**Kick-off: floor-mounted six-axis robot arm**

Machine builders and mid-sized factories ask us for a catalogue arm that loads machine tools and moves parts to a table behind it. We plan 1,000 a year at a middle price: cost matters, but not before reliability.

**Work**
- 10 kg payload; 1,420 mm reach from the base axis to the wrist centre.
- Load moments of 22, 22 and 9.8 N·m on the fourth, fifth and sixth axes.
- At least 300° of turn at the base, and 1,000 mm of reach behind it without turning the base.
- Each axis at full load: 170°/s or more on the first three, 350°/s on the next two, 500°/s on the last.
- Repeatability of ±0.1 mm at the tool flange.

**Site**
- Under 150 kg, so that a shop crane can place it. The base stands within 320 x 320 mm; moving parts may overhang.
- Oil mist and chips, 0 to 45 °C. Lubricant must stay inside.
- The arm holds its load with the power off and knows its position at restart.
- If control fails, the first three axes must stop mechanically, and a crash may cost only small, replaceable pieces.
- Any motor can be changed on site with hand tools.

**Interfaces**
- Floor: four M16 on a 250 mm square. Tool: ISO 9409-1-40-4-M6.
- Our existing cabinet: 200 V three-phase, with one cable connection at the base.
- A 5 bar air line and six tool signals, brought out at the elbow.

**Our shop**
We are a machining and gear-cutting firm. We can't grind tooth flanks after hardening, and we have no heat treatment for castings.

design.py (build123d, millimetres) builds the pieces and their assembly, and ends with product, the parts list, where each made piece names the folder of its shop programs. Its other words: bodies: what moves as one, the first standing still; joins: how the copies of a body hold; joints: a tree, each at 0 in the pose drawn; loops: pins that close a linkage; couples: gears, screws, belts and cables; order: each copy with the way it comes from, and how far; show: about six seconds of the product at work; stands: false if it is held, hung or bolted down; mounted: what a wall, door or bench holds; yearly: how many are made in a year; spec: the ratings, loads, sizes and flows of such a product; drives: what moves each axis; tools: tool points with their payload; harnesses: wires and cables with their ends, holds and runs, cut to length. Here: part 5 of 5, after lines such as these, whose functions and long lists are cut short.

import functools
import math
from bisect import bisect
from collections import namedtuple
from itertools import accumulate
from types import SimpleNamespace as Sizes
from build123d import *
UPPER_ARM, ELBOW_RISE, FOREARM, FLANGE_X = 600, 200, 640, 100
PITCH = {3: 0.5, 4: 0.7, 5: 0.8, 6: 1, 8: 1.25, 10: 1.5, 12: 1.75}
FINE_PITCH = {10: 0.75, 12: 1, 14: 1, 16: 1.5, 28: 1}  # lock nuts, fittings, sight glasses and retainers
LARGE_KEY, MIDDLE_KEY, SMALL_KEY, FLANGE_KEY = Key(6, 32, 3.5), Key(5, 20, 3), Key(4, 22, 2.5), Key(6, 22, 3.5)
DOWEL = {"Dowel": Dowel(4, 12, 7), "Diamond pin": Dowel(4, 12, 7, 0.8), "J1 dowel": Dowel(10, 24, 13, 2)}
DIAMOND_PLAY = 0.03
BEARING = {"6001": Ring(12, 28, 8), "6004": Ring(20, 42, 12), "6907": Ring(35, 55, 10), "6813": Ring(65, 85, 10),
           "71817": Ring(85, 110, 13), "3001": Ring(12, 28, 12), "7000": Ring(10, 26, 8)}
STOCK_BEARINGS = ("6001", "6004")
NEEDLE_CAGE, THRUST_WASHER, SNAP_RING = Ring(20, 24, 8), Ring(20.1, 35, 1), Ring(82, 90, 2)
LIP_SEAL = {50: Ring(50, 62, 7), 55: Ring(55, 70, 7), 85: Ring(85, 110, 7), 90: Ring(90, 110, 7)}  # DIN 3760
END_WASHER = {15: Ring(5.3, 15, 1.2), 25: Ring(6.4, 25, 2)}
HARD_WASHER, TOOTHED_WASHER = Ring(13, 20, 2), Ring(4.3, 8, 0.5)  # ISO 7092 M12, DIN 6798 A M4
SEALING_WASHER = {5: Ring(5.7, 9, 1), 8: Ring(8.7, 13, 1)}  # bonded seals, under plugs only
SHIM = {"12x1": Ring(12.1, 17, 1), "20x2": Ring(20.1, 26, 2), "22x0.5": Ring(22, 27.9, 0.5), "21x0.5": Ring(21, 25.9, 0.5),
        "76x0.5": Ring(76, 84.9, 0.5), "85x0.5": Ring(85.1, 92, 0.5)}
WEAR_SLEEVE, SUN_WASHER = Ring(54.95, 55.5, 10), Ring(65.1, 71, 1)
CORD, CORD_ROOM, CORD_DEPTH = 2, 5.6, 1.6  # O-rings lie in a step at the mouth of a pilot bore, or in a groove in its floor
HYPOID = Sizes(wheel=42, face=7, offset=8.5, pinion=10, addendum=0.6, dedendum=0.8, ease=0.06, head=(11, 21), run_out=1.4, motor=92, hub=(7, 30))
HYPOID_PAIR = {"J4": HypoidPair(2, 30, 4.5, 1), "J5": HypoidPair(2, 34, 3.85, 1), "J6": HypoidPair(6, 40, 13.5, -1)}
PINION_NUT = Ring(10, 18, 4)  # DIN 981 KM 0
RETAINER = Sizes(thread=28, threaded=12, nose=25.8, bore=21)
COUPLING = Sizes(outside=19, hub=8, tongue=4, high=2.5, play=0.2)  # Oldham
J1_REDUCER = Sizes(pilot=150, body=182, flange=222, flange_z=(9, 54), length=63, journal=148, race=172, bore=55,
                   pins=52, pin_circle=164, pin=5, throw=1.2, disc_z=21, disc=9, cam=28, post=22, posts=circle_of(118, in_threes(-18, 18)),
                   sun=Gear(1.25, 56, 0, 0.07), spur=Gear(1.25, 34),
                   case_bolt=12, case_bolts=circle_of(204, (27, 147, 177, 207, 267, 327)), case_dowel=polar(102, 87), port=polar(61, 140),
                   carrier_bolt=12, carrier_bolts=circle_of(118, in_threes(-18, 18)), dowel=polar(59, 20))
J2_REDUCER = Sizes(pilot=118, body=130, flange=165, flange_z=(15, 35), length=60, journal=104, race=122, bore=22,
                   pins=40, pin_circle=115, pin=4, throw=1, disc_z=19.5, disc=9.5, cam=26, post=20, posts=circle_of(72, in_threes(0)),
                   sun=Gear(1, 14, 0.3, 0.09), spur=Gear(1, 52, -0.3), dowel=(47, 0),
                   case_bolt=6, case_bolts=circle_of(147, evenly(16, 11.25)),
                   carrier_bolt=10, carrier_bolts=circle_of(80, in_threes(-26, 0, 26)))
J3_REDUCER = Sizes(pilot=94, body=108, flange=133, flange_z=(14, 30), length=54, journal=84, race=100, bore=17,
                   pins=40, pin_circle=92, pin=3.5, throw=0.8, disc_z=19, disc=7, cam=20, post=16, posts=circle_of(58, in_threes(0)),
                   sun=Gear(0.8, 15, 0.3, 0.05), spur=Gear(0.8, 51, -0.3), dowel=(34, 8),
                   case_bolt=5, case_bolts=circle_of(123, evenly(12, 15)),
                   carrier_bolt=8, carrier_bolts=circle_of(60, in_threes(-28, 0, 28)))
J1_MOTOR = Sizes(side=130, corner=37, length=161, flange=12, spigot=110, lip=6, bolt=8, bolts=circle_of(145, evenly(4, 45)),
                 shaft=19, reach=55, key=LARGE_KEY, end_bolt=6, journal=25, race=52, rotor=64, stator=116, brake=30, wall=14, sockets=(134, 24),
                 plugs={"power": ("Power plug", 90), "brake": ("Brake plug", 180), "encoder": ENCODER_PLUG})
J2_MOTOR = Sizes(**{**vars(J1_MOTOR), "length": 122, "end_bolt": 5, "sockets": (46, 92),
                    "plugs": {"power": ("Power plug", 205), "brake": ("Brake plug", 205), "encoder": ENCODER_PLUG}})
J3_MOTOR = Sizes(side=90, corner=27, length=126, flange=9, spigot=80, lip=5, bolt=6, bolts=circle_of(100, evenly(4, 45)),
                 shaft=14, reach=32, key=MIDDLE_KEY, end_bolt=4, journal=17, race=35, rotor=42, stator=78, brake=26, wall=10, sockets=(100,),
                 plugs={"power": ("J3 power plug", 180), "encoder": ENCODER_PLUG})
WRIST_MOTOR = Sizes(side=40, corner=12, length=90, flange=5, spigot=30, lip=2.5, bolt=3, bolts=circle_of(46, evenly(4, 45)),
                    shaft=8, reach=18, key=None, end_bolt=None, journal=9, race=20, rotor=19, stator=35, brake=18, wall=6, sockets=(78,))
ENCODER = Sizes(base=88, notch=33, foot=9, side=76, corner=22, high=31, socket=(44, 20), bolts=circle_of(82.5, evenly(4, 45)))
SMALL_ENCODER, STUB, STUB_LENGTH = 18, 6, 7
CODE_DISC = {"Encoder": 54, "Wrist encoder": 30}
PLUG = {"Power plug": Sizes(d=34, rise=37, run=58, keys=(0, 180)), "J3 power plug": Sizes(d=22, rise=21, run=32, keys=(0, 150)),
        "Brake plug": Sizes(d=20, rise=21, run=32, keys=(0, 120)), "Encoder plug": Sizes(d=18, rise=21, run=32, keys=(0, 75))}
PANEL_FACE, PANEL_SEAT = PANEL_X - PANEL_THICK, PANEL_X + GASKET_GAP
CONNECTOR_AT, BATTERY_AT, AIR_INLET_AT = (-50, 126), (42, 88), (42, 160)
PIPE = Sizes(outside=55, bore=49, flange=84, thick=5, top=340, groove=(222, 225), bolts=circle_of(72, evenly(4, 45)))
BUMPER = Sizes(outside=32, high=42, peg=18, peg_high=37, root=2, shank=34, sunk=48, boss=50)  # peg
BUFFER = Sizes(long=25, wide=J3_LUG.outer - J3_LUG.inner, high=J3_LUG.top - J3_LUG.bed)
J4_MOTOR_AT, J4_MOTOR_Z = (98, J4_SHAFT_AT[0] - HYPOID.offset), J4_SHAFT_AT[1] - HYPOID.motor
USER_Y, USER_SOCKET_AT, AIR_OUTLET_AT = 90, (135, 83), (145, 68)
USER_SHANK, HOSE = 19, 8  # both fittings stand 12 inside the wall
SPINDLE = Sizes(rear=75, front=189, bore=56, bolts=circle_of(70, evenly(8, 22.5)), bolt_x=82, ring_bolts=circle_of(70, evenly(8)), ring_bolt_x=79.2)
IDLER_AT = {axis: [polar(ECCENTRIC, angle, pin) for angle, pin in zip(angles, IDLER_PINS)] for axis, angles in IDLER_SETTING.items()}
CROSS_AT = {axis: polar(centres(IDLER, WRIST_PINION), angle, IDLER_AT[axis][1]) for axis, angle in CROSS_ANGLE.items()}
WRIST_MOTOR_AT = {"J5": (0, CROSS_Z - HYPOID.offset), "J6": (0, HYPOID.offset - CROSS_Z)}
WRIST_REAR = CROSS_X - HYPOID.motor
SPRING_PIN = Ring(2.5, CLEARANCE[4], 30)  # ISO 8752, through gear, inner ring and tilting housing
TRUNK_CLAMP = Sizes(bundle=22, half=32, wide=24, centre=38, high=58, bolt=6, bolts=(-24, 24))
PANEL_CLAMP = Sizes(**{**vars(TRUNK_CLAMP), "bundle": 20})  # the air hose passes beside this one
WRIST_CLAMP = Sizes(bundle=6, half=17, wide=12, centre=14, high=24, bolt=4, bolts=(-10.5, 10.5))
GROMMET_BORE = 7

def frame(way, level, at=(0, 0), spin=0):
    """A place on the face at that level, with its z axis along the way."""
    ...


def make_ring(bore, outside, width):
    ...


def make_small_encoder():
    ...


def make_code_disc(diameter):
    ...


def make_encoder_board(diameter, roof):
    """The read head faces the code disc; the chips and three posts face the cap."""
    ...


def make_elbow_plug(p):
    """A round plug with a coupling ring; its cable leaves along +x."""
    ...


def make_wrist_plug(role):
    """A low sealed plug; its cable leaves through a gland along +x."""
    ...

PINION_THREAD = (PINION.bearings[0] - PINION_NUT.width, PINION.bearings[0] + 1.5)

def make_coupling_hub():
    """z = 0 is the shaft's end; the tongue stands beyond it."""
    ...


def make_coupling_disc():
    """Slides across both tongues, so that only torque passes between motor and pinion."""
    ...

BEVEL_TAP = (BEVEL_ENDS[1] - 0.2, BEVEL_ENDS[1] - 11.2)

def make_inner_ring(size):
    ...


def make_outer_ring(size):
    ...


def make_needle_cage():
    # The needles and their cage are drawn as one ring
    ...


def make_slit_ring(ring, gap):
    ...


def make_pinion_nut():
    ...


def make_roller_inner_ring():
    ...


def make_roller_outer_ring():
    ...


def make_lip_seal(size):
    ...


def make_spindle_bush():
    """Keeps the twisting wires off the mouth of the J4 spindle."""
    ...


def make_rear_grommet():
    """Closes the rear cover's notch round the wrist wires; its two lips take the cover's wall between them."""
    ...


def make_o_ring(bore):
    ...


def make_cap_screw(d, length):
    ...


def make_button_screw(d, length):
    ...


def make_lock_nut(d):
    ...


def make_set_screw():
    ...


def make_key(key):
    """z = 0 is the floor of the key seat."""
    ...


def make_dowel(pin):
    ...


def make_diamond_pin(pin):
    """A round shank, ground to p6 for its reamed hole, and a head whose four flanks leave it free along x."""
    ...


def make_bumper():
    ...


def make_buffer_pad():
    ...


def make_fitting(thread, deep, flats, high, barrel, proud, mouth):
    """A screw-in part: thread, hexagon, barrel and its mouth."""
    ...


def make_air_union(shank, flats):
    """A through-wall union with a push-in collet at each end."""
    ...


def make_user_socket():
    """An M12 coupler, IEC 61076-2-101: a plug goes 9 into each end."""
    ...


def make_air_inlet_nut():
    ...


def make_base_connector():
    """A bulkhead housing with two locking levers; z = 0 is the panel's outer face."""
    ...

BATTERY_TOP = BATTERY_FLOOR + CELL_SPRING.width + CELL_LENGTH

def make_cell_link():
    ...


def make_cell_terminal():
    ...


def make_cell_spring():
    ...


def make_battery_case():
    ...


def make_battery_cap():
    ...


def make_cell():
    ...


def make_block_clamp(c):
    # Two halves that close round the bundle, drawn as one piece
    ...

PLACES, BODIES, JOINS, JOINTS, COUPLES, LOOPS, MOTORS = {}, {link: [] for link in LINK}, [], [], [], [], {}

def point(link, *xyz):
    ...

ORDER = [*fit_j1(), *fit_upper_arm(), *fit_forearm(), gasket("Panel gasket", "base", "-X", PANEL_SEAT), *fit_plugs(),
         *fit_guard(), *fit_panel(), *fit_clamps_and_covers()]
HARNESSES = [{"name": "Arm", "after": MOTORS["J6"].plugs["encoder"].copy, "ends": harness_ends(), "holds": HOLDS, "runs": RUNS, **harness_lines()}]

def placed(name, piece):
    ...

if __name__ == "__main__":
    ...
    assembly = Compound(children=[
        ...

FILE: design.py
        *placed("Encoder disc", make_code_disc(CODE_DISC["Encoder"])),  # Encoder disc
        *placed("Encoder board", make_encoder_board(CODE_DISC["Encoder"], ENCODER.high - 3)),  # Encoder board
        *placed("Buffer pad", make_buffer_pad()),  # Buffer pad
        *placed("J2 bumper", make_bumper()),  # J2 bumper
        *placed("Dowel", make_dowel(DOWEL["Dowel"])),  # Dowel
        *placed("Diamond pin", make_diamond_pin(DOWEL["Diamond pin"])),  # Diamond pin
        *placed("J1 dowel", make_diamond_pin(DOWEL["J1 dowel"])),  # J1 dowel
        *placed("Spindle bush", make_spindle_bush()),  # Spindle bush
        *placed("Pinion nut", make_pinion_nut()),  # Pinion nut
        *placed("Coupling hub", make_coupling_hub()),  # Coupling hub
        *placed("Coupling disc", make_coupling_disc()),  # Coupling disc
        *placed("Wrist encoder", make_small_encoder()),  # Wrist encoder
        *placed("Wrist encoder disc", make_code_disc(CODE_DISC["Wrist encoder"])),  # Wrist encoder disc
        *placed("Wrist encoder board", make_encoder_board(CODE_DISC["Wrist encoder"], SMALL_ENCODER - 2)),  # Wrist encoder board
        *placed("Sight glass", make_fitting(16, 9, 21, 4, 20, 6, 14)),  # Sight glass
        *placed("User socket", make_user_socket()),  # User socket
        *placed("Air outlet", make_air_union(USER_SHANK, 16)),  # Air outlet
        *placed("Roller ring inner", make_roller_inner_ring()),  # Roller ring inner
        *placed("Roller ring outer", make_roller_outer_ring()),  # Roller ring outer
        *placed("Power plug", make_elbow_plug(PLUG["Power plug"])),  # Power plug
        *placed("J3 power plug", make_elbow_plug(PLUG["J3 power plug"])),  # J3 power plug
        *placed("Brake plug", make_elbow_plug(PLUG["Brake plug"])),  # Brake plug
        *placed("Encoder plug", make_elbow_plug(PLUG["Encoder plug"])),  # Encoder plug
        *placed("Wrist power plug", make_wrist_plug("power")),  # Wrist power plug
        *placed("Wrist encoder plug", make_wrist_plug("encoder")),  # Wrist encoder plug
        *placed("Trunk clamp", make_block_clamp(TRUNK_CLAMP)),  # Trunk clamp
        *placed("Panel clamp", make_block_clamp(PANEL_CLAMP)),  # Panel clamp
        *placed("Cell link", make_cell_link()),  # Cell link
        *placed("Cell terminal", make_cell_terminal()),  # Cell terminal
        *placed("Cell spring", make_cell_spring()),  # Cell spring
        *placed("Base connector", make_base_connector()),  # Base connector
        *placed("Battery case", make_battery_case()),  # Battery case
        *placed("Air inlet", make_air_union(16, 17)),  # Air inlet
        *placed("Air inlet nut", make_air_inlet_nut()),  # Air inlet nut
        *placed("Battery cap", make_battery_cap()),  # Battery cap
        *placed("Cap spring", make_cell_spring()),  # Cap spring
        *placed("Cap link", make_cell_link()),  # Cap link
        *placed("Cell", make_cell()),  # Cell
        *placed("Wrist wire clamp", make_block_clamp(WRIST_CLAMP)),  # Wrist wire clamp
        *placed("Rear grommet", make_rear_grommet()),  # Rear grommet
        *placed("Bearing 3001 inner ring", make_inner_ring("3001")),  # Bearing 3001 inner ring
        *placed("Bearing 3001 outer ring", make_outer_ring("3001")),  # Bearing 3001 outer ring
        *placed("Bearing 6001 inner ring", make_inner_ring("6001")),  # Bearing 6001 inner ring
        *placed("Bearing 6001 outer ring", make_outer_ring("6001")),  # Bearing 6001 outer ring
        *placed("Bearing 6004 inner ring", make_inner_ring("6004")),  # Bearing 6004 inner ring
        *placed("Bearing 6004 outer ring", make_outer_ring("6004")),  # Bearing 6004 outer ring
        *placed("Bearing 6813 inner ring", make_inner_ring("6813")),  # Bearing 6813 inner ring
        *placed("Bearing 6813 outer ring", make_outer_ring("6813")),  # Bearing 6813 outer ring
        *placed("Bearing 6907 inner ring", make_inner_ring("6907")),  # Bearing 6907 inner ring
        *placed("Bearing 6907 outer ring", make_outer_ring("6907")),  # Bearing 6907 outer ring
        *placed("Bearing 7000 inner ring", make_inner_ring("7000")),  # Bearing 7000 inner ring
        *placed("Bearing 7000 outer ring", make_outer_ring("7000")),  # Bearing 7000 outer ring
        *placed("Bearing 71817 inner ring", make_inner_ring("71817")),  # Bearing 71817 inner ring
        *placed("Bearing 71817 outer ring", make_outer_ring("71817")),  # Bearing 71817 outer ring
        *placed("Button screw M5x10", make_button_screw(5, 10)),  # Button screw M5x10
        *placed("Button screw M6x12", make_button_screw(6, 12)),  # Button screw M6x12
        *placed("Button screw M6x20", make_button_screw(6, 20)),  # Button screw M6x20
        *placed("Button screw M6x70", make_button_screw(6, 70)),  # Button screw M6x70
        *placed("Earth screw M4x10", make_cap_screw(4, 10)),  # Earth screw M4x10
        *placed("End washer 15", make_ring(*END_WASHER[15])),  # End washer 15
        *placed("End washer 25", make_ring(*END_WASHER[25])),  # End washer 25
        *placed("Hard washer", make_ring(*HARD_WASHER)),  # Hard washer
        *placed("Key 4x22", make_key(SMALL_KEY)),  # Key 4x22
        *placed("Key 5x20", make_key(MIDDLE_KEY)),  # Key 5x20
        *placed("Key 6x22", make_key(FLANGE_KEY)),  # Key 6x22
        *placed("Key 6x32", make_key(LARGE_KEY)),  # Key 6x32
        *placed("Lip seal 50", make_lip_seal(50)),  # Lip seal 50
        *placed("Lip seal 55", make_lip_seal(55)),  # Lip seal 55
        *placed("Lip seal 85", make_lip_seal(85)),  # Lip seal 85
        *placed("Lip seal 90", make_lip_seal(90)),  # Lip seal 90
        *placed("Lock nut M5", make_lock_nut(5)),  # Lock nut M5
        *placed("Lock nut M6", make_lock_nut(6)),  # Lock nut M6
        *placed("Needle cage", make_needle_cage()),  # Needle cage
        *placed("O-ring 8", make_o_ring(8)),  # O-ring 8
        *placed("O-ring 14", make_o_ring(14)),  # O-ring 14
        *placed("O-ring 33", make_o_ring(33)),  # O-ring 33
        *placed("O-ring 51", make_o_ring(51)),  # O-ring 51
        *placed("O-ring 62", make_o_ring(62)),  # O-ring 62
        *placed("O-ring 80", make_o_ring(80)),  # O-ring 80
        *placed("O-ring 108", make_o_ring(108)),  # O-ring 108
        *placed("O-ring 110", make_o_ring(110)),  # O-ring 110
        *placed("O-ring 130", make_o_ring(130)),  # O-ring 130
        *placed("O-ring 140", make_o_ring(140)),  # O-ring 140
        *placed("O-ring 182", make_o_ring(182)),  # O-ring 182
        *placed("Plug M5x6", make_button_screw(5, 6)),  # Plug M5x6
        *placed("Plug M8x10", make_button_screw(8, 10)),  # Plug M8x10
        *placed("Screw M3x12", make_cap_screw(3, 12)),  # Screw M3x12
        *placed("Screw M3x16", make_cap_screw(3, 16)),  # Screw M3x16
        *placed("Screw M4x8", make_cap_screw(4, 8)),  # Screw M4x8
        *placed("Screw M4x10", make_cap_screw(4, 10)),  # Screw M4x10
        *placed("Screw M4x12", make_cap_screw(4, 12)),  # Screw M4x12
        *placed("Screw M4x16", make_cap_screw(4, 16)),  # Screw M4x16
        *placed("Screw M4x20", make_cap_screw(4, 20)),  # Screw M4x20
        *placed("Screw M4x30", make_cap_screw(4, 30)),  # Screw M4x30
        *placed("Screw M4x80", make_cap_screw(4, 80)),  # Screw M4x80
        *placed("Screw M5x14", make_cap_screw(5, 14)),  # Screw M5x14
        *placed("Screw M5x16", make_cap_screw(5, 16)),  # Screw M5x16
        *placed("Screw M5x20", make_cap_screw(5, 20)),  # Screw M5x20
        *placed("Screw M5x25", make_cap_screw(5, 25)),  # Screw M5x25

        *placed("Screw M5x35", make_cap_screw(5, 35)),  # Screw M5x35
        *placed("Screw M5x40", make_cap_screw(5, 40)),  # Screw M5x40
        *placed("Screw M5x100", make_cap_screw(5, 100)),  # Screw M5x100
        *placed("Screw M6x12", make_cap_screw(6, 12)),  # Screw M6x12
        *placed("Screw M6x20", make_cap_screw(6, 20)),  # Screw M6x20
        *placed("Screw M6x35", make_cap_screw(6, 35)),  # Screw M6x35
        *placed("Screw M6x70", make_cap_screw(6, 70)),  # Screw M6x70
        *placed("Screw M6x120", make_cap_screw(6, 120)),  # Screw M6x120
        *placed("Screw M8x25", make_cap_screw(8, 25)),  # Screw M8x25
        *placed("Screw M8x35", make_cap_screw(8, 35)),  # Screw M8x35
        *placed("Screw M10x40", make_cap_screw(10, 40)),  # Screw M10x40
        *placed("Screw M12x55", make_cap_screw(12, 55)),  # Screw M12x55
        *placed("Screw M12x90", make_cap_screw(12, 90)),  # Screw M12x90
        *placed("Sealing washer 5", make_ring(*SEALING_WASHER[5])),  # Sealing washer 5
        *placed("Sealing washer 8", make_ring(*SEALING_WASHER[8])),  # Sealing washer 8
        *placed("Set screw M4x5", make_set_screw()),  # Set screw M4x5
        *placed("Shim 12x1", make_ring(*SHIM["12x1"])),  # Shim 12x1
        *placed("Shim 20x2", make_ring(*SHIM["20x2"])),  # Shim 20x2
        *placed("Shim 22x0.5", make_ring(*SHIM["22x0.5"])),  # Shim 22x0.5
        *placed("Shim 21x0.5", make_ring(*SHIM["21x0.5"])),  # Shim 21x0.5
        *placed("Shim 76x0.5", make_ring(*SHIM["76x0.5"])),  # Shim 76x0.5
        *placed("Shim 85x0.5", make_ring(*SHIM["85x0.5"])),  # Shim 85x0.5
        *placed("Snap ring", make_slit_ring(SNAP_RING, 4)),  # Snap ring
        *placed("Spring pin", make_slit_ring(SPRING_PIN, 0.6)),  # Spring pin
        *placed("Thrust washer", make_ring(*THRUST_WASHER)),  # Thrust washer
        *placed("Toothed washer", make_ring(*TOOTHED_WASHER)),  # Toothed washer
        *placed("Wear sleeve", make_ring(*WEAR_SLEEVE)),  # Wear sleeve
    ])

# ================================================================ the product
YELLOW, GREY, BLACK, RED = "#f7dc1e paint", "#55575a paint", "#141416 paint", "#d8221a plastic"
CAST_ALLOY, GEAR_STEEL = "aluminium A356", "case-hardening steel 16MnCr5"


def made(material, finish, *names, **more):
    return {name: {"folder": name.lower().replace(" ", "_"), "material": material, "finish": finish, **more} for name in names}


def bought(name, finish, grams=None, **more):
    return {"bought": name, "finish": finish, **({"grams": grams} if grams else {}), **more}


def threads(d, points, start, end):
    return [{"male": False, "d": d, "pitch": PITCH[d], "from": [*at, start], "to": [*at, end]} for at in points]


def fine_thread(d, end, male=True, place=Location()):
    return [{"male": male, "d": d, "pitch": FINE_PITCH[d], "from": list(place.position), "to": list((place * Pos(0, 0, end)).position)}]


def retainer_threads(way, flange, points):
    return [thread for at in points for thread in fine_thread(RETAINER.thread, RETAINER.threaded + 3, False, frame(way, flange + 3, at))]


def reducer_pieces(name, r, unit, grams):
    case, carrier, main_bearing, crank, lobed = grams
    hollow = r is J1_REDUCER
    return {f"{name} reducer case": bought(unit, BLACK, case, threads=threads(r.case_bolt, r.case_bolts, r.flange_z[1], r.flange_z[1] - 20) if hollow else []),
            f"{name} reducer carrier": bought(unit, "steel", carrier, threads=threads(4, PIPE.bolts, 0, 8) if hollow else threads(r.carrier_bolt, r.carrier_bolts, 0, 16)),
            f"{name} main bearing": bought(unit, "steel", main_bearing), f"{name} crank": bought(unit, "steel", crank),
            f"{name} cycloid disc A": bought(unit, "steel", lobed), f"{name} cycloid disc B": bought(unit, "steel", lobed)}


def motor_pieces(kind, m, unit, grams):
    frame_, stator, rotor, brake, ball_bearing = grams
    return {f"{kind} motor frame": bought(unit, BLACK, frame_, threads=threads(3, ENCODER.bolts, -m.length, 8 - m.length) if m.key else []),
            f"{kind} motor stator": bought(unit, "copper", stator),
            f"{kind} motor rotor": bought(unit, "steel", rotor, threads=threads(m.end_bolt, [(0, 0)], m.reach, m.reach - 20) if m.key else []),
            f"{kind} motor brake": bought(unit, "zinc steel", brake), f"{kind} motor bearing": bought(unit, "steel", ball_bearing)}


def encoder_pieces(name, unit, grams):
    cap, board, code_disc = grams
    return {name: bought(unit, RED, cap), f"{name} board": bought(unit, "green plastic", board), f"{name} disc": bought(unit, "chrome", code_disc)}


def hypoid_pieces(pair):
    spiral = math.degrees(math.atan2(math.pi * HYPOID.pinion, pair.lead))
    name = (f"high-ratio hypoid gear pair, {pair.starts} and {pair.teeth} teeth, module {HYPOID.wheel / pair.teeth:.4g}, face {HYPOID.face}, offset {HYPOID.offset}, "
            f"20 degrees, pinion spiral {spiral:.0f} degrees {'right' if pair.hand > 0 else 'left'} hand, carburised and lapped")
    return {f"Hypoid wheel {pair.teeth}": bought(name, "steel", 113, material=GEAR_STEEL),
            f"Hypoid pinion {pair.teeth}": bought(name, "steel", 36, material=GEAR_STEEL, threads=PINION_THREADS)}


def standard(prefix, norm, finish):
    return {name: bought(f"{norm} {name.split()[-1]}", finish) for name in PLACES if name.startswith(prefix + " M")}


def drive(name, rated, peak, speed, **more):
    return {"joint": name, "by": [MOTORS[name].stator, MOTORS[name].rotor], "rated": rated, "peak": peak, "speed": speed, "brake": True, **more}


J1_UNIT = ("hollow cycloidal reducer, 222 frame, 32.6:1, 490 N m, 1225 peak; ordered with six M12 and a dowel hole on a circle of 204 in its case, "
           "a dowel hole and a grease outlet in its carrier, and the centre gear's lower bearing")
BATTERY_CASE, BATTERY_CAP = "battery case with spring contacts for four C cells, 6 V, and a resettable fuse of 0.5 A", "cap with spring contacts for the battery case"
BEVEL_SET = "straight bevel gear pair, 20 and 30 teeth, module 1.5, face 8, carburised and lapped; shaft pinion with spline DIN 5480 12 x 0.8"
ROLLER_UNIT = "crossed roller bearing 35 x 95 x 15, with plain bolt holes in both rings"
ENCODER_UNIT = "absolute encoder, 17 bit, 5 V serial, battery-backed"
PINION_THREADS = fine_thread(PINION_NUT.bore, PINION_THREAD[1] - PINION_THREAD[0], place=Pos(0, 0, PINION_THREAD[0]))
BEARING_KIND = {"71817": "angular-contact ball bearing", "7000": "angular-contact ball bearing", "3001": "double-row angular-contact ball bearing"}
WRIST_SERVO = "AC servo motor, 40 frame, 200 V 150 W, 0.48 N m, 5000 rpm, shaft seal, 90 V brake of 0.5 N m, absolute encoder"

product = {
    "name": "Six-axis industrial robot arm, 10 kg, 1420 mm",
    "yearly": 1000,
    "pieces": {
        **made("cast iron", GREY, "Pedestal"),
        **made("ductile iron", YELLOW, "Upper arm"),
        **made(CAST_ALLOY, YELLOW, "Turret", "Front cover", "Forearm tube", "Side cover", "Far cover", "Tilting housing"),
        **made(CAST_ALLOY, YELLOW, "Elbow casing", threads=retainer_threads("+Z", J4_MOTOR_Z, [J4_MOTOR_AT])),
        **made(CAST_ALLOY, YELLOW, "Wrist housing", threads=retainer_threads("+X", WRIST_REAR, WRIST_MOTOR_AT.values())),
        **made("ABS", "#f7dc1e plastic", "Rear cover"),
        **made(GEAR_STEEL, "steel", "Centre gear", "Centre wheel", "J1 pinion", "J2 input gear", "J3 input gear", "J4 spindle", "J4 pinion shaft",
               "J5 cross shaft", "J6 cross shaft", "Idler", "J5 gear", "J6 gear"),
        **made("alloy steel 42CrMo4", "steel", "Idler pin", "Preload ring"),
        **made("bearing steel 100Cr6", "steel", "Idler bush"),
        **made("steel C45", "blackened steel", "Tool flange", "Cable pipe"),
        **made("alloy steel 42CrMo4", "blackened steel", "Stop pin", "Bumper peg"),  # quenched and tempered as sold, 30 HRC
        **made("structural steel S355", "steel", "J2 bolt ring", "J3 bolt ring"),
        **made("free-cutting steel 11SMnPb30", "steel", "Pinion spacer", "Pinion sleeve", "Short sleeve", "Long sleeve", "Quill sleeve"),
        **made("aluminium 6061-T6", BLACK, "Wrist nose"),
        **made("aluminium 7075-T6", "aluminium", "Pinion retainer", threads=fine_thread(RETAINER.thread, RETAINER.threaded)),  # grows with its housing
        **made("aluminium 6061-T6", YELLOW, "J3 stop"),
        **made("acetal (POM)", "white plastic", "Cable bridge"),
        **made("rubber NBR", "black rubber", "Panel gasket", "Rear gasket", "Hatch gasket"),
        **made("steel DC01", YELLOW, "Turret guard", "Arm cable cover", "Cover head plate", "Elbow apron", "Forearm hatch"),
        **made("steel DC01", GREY, "Connector panel"),
        **made("steel DC01", "zinc steel", "Clamp bracket"),
        **reducer_pieces("J1", J1_REDUCER, J1_UNIT, (6300, 4500, 400, 220, 800)),
        "J1 centre bearing inner ring": bought(J1_UNIT, "steel", 45),
        "J1 centre bearing outer ring": bought(J1_UNIT, "steel", 85),
        "J1 centre bearing washer": bought(J1_UNIT, "steel"),
        **reducer_pieces("J2", J2_REDUCER, "cycloidal reducer, 165 frame, 149.6:1, 500 N m rated, 1250 peak; ordered with a dowel hole in its carrier", (2150, 2450, 220, 230, 470)),
        **reducer_pieces("J3", J3_REDUCER, "cycloidal reducer RV-25N, 137:1, 245 N m; ordered with a dowel hole in its carrier", (1200, 1450, 160, 130, 220)),
        **motor_pieces("J1", J1_MOTOR, "AC servo motor, 130 frame, 200 V 2.5 kW, 8 N m, 4000 rpm, shaft seal, 90 V brake of 12 N m", (2000, 3700, 2000, 1400, 120)),
        **motor_pieces("J2", J2_MOTOR, "AC servo motor, 130 frame, 200 V 2 kW, 5 N m, 5000 rpm, shaft seal, 90 V brake of 12 N m", (1750, 2400, 1450, 1400, 120)),
        **motor_pieces("J3", J3_MOTOR, "AC servo motor, 90 frame, 200 V 750 W, 2 N m, 5000 rpm, shaft seal, 90 V brake of 4 N m", (700, 1250, 650, 550, 40)),
        **motor_pieces("Wrist", WRIST_MOTOR, WRIST_SERVO, (150, 280, 150, 140, 10)),
        **encoder_pieces("Encoder", ENCODER_UNIT, (190, 25, 15)),
        "J3 encoder": bought(ENCODER_UNIT, RED, 190),
        **encoder_pieces("Wrist encoder", WRIST_SERVO, (20, 6, 6)),
        "Power plug": bought("angled motor plug, shell 18, 4 poles, 23 A 500 V, IP67, keys at 180 degrees", "#2b2d2b paint", 110),
        "J3 power plug": bought("angled motor plug, shell 12, 6 poles, 10 A 250 V, IP67, keys at 150 degrees", "black plastic", 30),
        "Brake plug": bought("angled brake plug, shell 10, 2 poles, 4 A 250 V, IP67, keys at 120 degrees", "black plastic", 25),
        "Encoder plug": bought("angled encoder plug, shell 8, 7 poles, 2 A 30 V, IP67, keys at 75 degrees", "black plastic", 20),
        "Wrist power plug": bought("low angled motor plug, 6 poles, 5 A 250 V, IP67, spigot 9 with a coding hole", "black plastic", 6),
        "Wrist encoder plug": bought("low angled encoder plug, 7 poles, 1.5 A 30 V, IP67, spigot 7", "grey plastic", 5),
        # A gear works cuts and laps the hypoid and bevel pairs, and sells them as matched sets with their hubs and shanks finished to order.
        **hypoid_pieces(HYPOID_PAIR["J4"]),
        **hypoid_pieces(HYPOID_PAIR["J5"]),
        **hypoid_pieces(HYPOID_PAIR["J6"]),
        "Bevel pinion": bought(BEVEL_SET, "steel", 98, threads=threads(5, [(0, 0)], *BEVEL_TAP)),
        "Bevel wheel": bought(BEVEL_SET, "steel", 155),
        **{f"Bearing {size} {ring} ring": bought(f"BEARING {size}" if size in STOCK_BEARINGS else
                                                f"{BEARING_KIND.get(size, 'ball bearing')} {size}, {b.bore} x {b.outside} x {b.width}",
                                                "steel", round(share * 0.0044 * (b.outside ** 2 - b.bore ** 2) * b.width))
           for size, b in BEARING.items() for ring, share in (("inner", 0.35), ("outer", 0.65))},
        "Needle cage": bought("needle roller bearing, cage K 20 x 24 x 8, static rating 9 kN", "steel", 5),
        "Thrust washer": bought("hardened thrust washer AS 2035", "steel"),
        "Snap ring": bought("snap ring clip for a shaft of 85, without lugs", "blackened steel", material="spring steel", flexible=True),
        "Spring pin": bought("slotted spring pin ISO 8752 4.5 x 30", "blackened steel", material="spring steel"),
        "Pinion nut": bought("slotted lock nut DIN 981 KM 0, M10x0.75", "steel", threads=fine_thread(PINION_NUT.bore, PINION_NUT.width, False)),
        "Coupling hub": bought("hub of an Oldham coupling 19, bore 8, 1.7 N m", "aluminium", 5,
                               threads=[{"male": False, "d": 4, "pitch": PITCH[4], "from": [COUPLING.outside / 2, 0, -COUPLING.hub / 2], "to": [3, 0, -COUPLING.hub / 2]}]),
        "Coupling disc": bought("acetal disc of an Oldham coupling 19, 1.7 N m", "black plastic", 2, material="acetal (POM)"),
        "Hard washer": bought("hardened washer ISO 7092 for M12, 300 HV", "blackened steel"),
        "Toothed washer": bought("serrated washer DIN 6798 A for M4", "zinc steel"),
        "Roller ring inner": bought(ROLLER_UNIT, "steel", 260),
        "Roller ring outer": bought(ROLLER_UNIT, "steel", 360),
        **{f"Lip seal {size}": bought(f"shaft seal DIN 3760 {s.bore} x {s.outside} x {s.width}", "black rubber", 20, material="rubber NBR") for size, s in LIP_SEAL.items()},
        **{name: bought(f"ORING {name.split()[-1]}x{CORD}", "black rubber", material="rubber NBR") for name in PLACES if name.startswith("O-ring")},
        **standard("Screw", "ISO4762", "blackened steel"),
        **standard("Button screw", "ISO7380", "blackened steel"),
        **standard("Set screw", "ISO4026", "blackened steel"),
        **standard("Earth screw", "ISO4762", "zinc steel"),
        **standard("Lock nut", "ISO7040", "zinc steel"),
        **{f"Sealing washer {d}": bought(f"bonded sealing washer {w.bore} x {w.outside} x {w.width}", "zinc steel") for d, w in SEALING_WASHER.items()},
        **{f"Shim {size}": bought(f"shim ring {w.bore} x {w.outside} x {w.width}", "steel") for size, w in SHIM.items()},
        "Pipe bush": bought(f"nylon edge bush for a bore of {PIPE.bore}", "black plastic", material="PA6"),
        "Spindle bush": bought(f"nylon edge bush for a bore of {SPINDLE.bore}", "black plastic", material="PA6"),
        "Rear grommet": bought(f"slit slide-in cable grommet, 26 x 26, for a cable of {GROMMET_BORE}", "black rubber", material="rubber NBR"),
        "Wear sleeve": bought("hard stainless wear sleeve for a shaft of 55", "steel"),
        **standard("Plug", "ISO7380", "blackened steel"),
        **{f"Key {k.width}x{k.length}": bought(f"parallel key DIN 6885 A {k.width} x {k.width} x {k.length}, hardened", "steel")
           for k in (LARGE_KEY, MIDDLE_KEY, SMALL_KEY, FLANGE_KEY)},
        **{f"End washer {size}": bought(f"large washer {w.bore} x {w.outside} x {w.width}", "steel") for size, w in END_WASHER.items()},
        **{name: bought(f"diamond pin {pin.d} x {pin.length}, hardened, shank p6, head {pin.d - DIAMOND_PLAY:g} with two lands of {pin.land}" if pin.land else
                        f"ISO2338 {pin.d}x{pin.length}", "steel") for name, pin in DOWEL.items()},
        "J2 bumper": bought(f"hollow rubber buffer {BUMPER.outside} x {BUMPER.high}, bore {BUMPER.peg}, 90 Shore A", "black rubber", material="rubber NBR"),
        "Buffer pad": bought(f"polyurethane buffer block {BUFFER.wide} x {BUFFER.high} x {BUFFER.long}, 95 Shore A", "black rubber", material="rubber"),
        "Sight glass": bought("oil sight glass M16x1.5 with its sealing ring", "aluminium", 15, threads=fine_thread(16, -9)),
        "User socket": bought("through-wall socket M12x1, 8 poles, plugged on both sides", "nickel", 20, threads=fine_thread(12, -USER_SHANK)),
        "Air outlet": bought(f"through-wall air union M14x1, push-in for hose {HOSE} on both sides", "nickel", 25, threads=fine_thread(14, 2 - USER_SHANK)),
        "Air inlet": bought(f"bulkhead air union M14x1, push-in for hose {HOSE} on both sides", "nickel", 25, threads=fine_thread(14, -14)),
        "Air inlet nut": bought("bulkhead nut M14x1", "nickel", 4, threads=fine_thread(14, 4, False)),
        "Base connector": bought("modular heavy-duty bulkhead connector 16 B with two levers and a leading earth contact; "
                                 "modules of 20 x 16 A 500 V, 17 x 10 A 160 V and 36 x 4 A 32 V", "#4a4c4f paint", 450),
        "Battery case": bought(BATTERY_CASE, "black plastic", 90, threads=threads(4, [(0, 0)], BATTERY_TOP, -2)),
        "Battery cap": bought(BATTERY_CAP, "black plastic", 25),
        **{name: bought(unit, "nickel", material="spring steel", flexible=True)
           for name, unit in (("Cell link", BATTERY_CASE), ("Cell terminal", BATTERY_CASE), ("Cell spring", BATTERY_CASE),
                              ("Cap link", BATTERY_CAP), ("Cap spring", BATTERY_CAP))},
        "Cell": bought("alkaline C cell LR14, 1.5 V", "zinc steel", 68),
        "Trunk clamp": bought(f"pipe clamp DIN 3015, PP, bore {TRUNK_CLAMP.bundle}", "black plastic", 45),
        "Panel clamp": bought(f"pipe clamp DIN 3015, PP, bore {PANEL_CLAMP.bundle}", "black plastic", 45),
        "Wrist wire clamp": bought(f"pipe clamp DIN 3015, PP, bore {WRIST_CLAMP.bundle}", "black plastic", 8),
        "Rating plate": bought("self-adhesive foil plate 62 x 26", "aluminium", 2),
    },
    "bodies": BODIES,
    "joins": JOINS,
    "joints": JOINTS,  # the ranges are the controller's; the hard stops of J1 to J3 lie just beyond them
    "couples": COUPLES,
    "loops": LOOPS,
    "drives": [
        drive("J1", 490, 1225, 210),  # 8 N m x 104.2, held to the reducer's rating; 3650 rpm
        drive("J2", 500, 1250, 190),  # 5 N m x 148.6 x 0.8 = 594, held to the reducer's rating; 4705 rpm
        drive("J3", 218, 612, 210),  # 2 N m x 136 x 0.8; 4760 rpm
        drive("J4", 27, 80, 400),  # 0.48 N m x 75 x 0.75; 5000 rpm
        drive("J5", 29, 75, 353),  # 0.48 N m x 85 x 0.72, with the peak held to 75 to spare the teeth; 5000 rpm
        drive("J6", 17, 45, 600, **{"with": "J5"}),  # 0.48 N m x 50 (hypoid 40:6, spurs 90:18, bevels 30:20) x 0.72; 5000 rpm
    ],
    "tools": [{"on": "Tool flange-1", "at": point("flange", FLANGE_X, 0, 0), "payload_kg": 10}],
    "harnesses": HARNESSES,
    "order": ORDER,
    "show": [
        {"move": {"J1": -50, "J2": 50, "J3": 15, "J4": 0, "J5": -58, "J6": 90}, "seconds": 1.4},
        {"move": {"J1": -20, "J2": 10, "J3": 25, "J4": -100, "J5": 60, "J6": -90}, "seconds": 1.2},
        {"move": {"J1": 40, "J2": 20, "J3": 30, "J4": 100, "J5": 85, "J6": 180}, "seconds": 1.3},
        {"move": {"J1": 75, "J2": 55, "J3": 20, "J4": 0, "J5": -58, "J6": -180}, "seconds": 1.3},
        {"move": {"J1": 0, "J2": 0, "J3": 0, "J4": 0, "J5": 0, "J6": 0}, "seconds": 1.3},
    ],
    "stands": False,
    "mounted": ["Pedestal-1"],
    "spec": {"grams": 130000, "volts": 200, "watts": 1000, "mates": [["Tool flange-1", "PCD 40"], ["Pedestal-1", "holes 250"]],
             "flows": [{"of": "air", "bar": 5, "bore": 4, "in": point("base", PANEL_FACE - 10, *AIR_INLET_AT),
                        "out": point("elbow", AIR_OUTLET_AT[0], USER_Y + 10, AIR_OUTLET_AT[1])}],
             "loads": [{"on": "Tool flange-1", "newtons": 100},
                       *({"joint": name, "newton_metres": moment} for name, moment in (("J4", 22), ("J5", 22), ("J6", 9.8)))]},
}
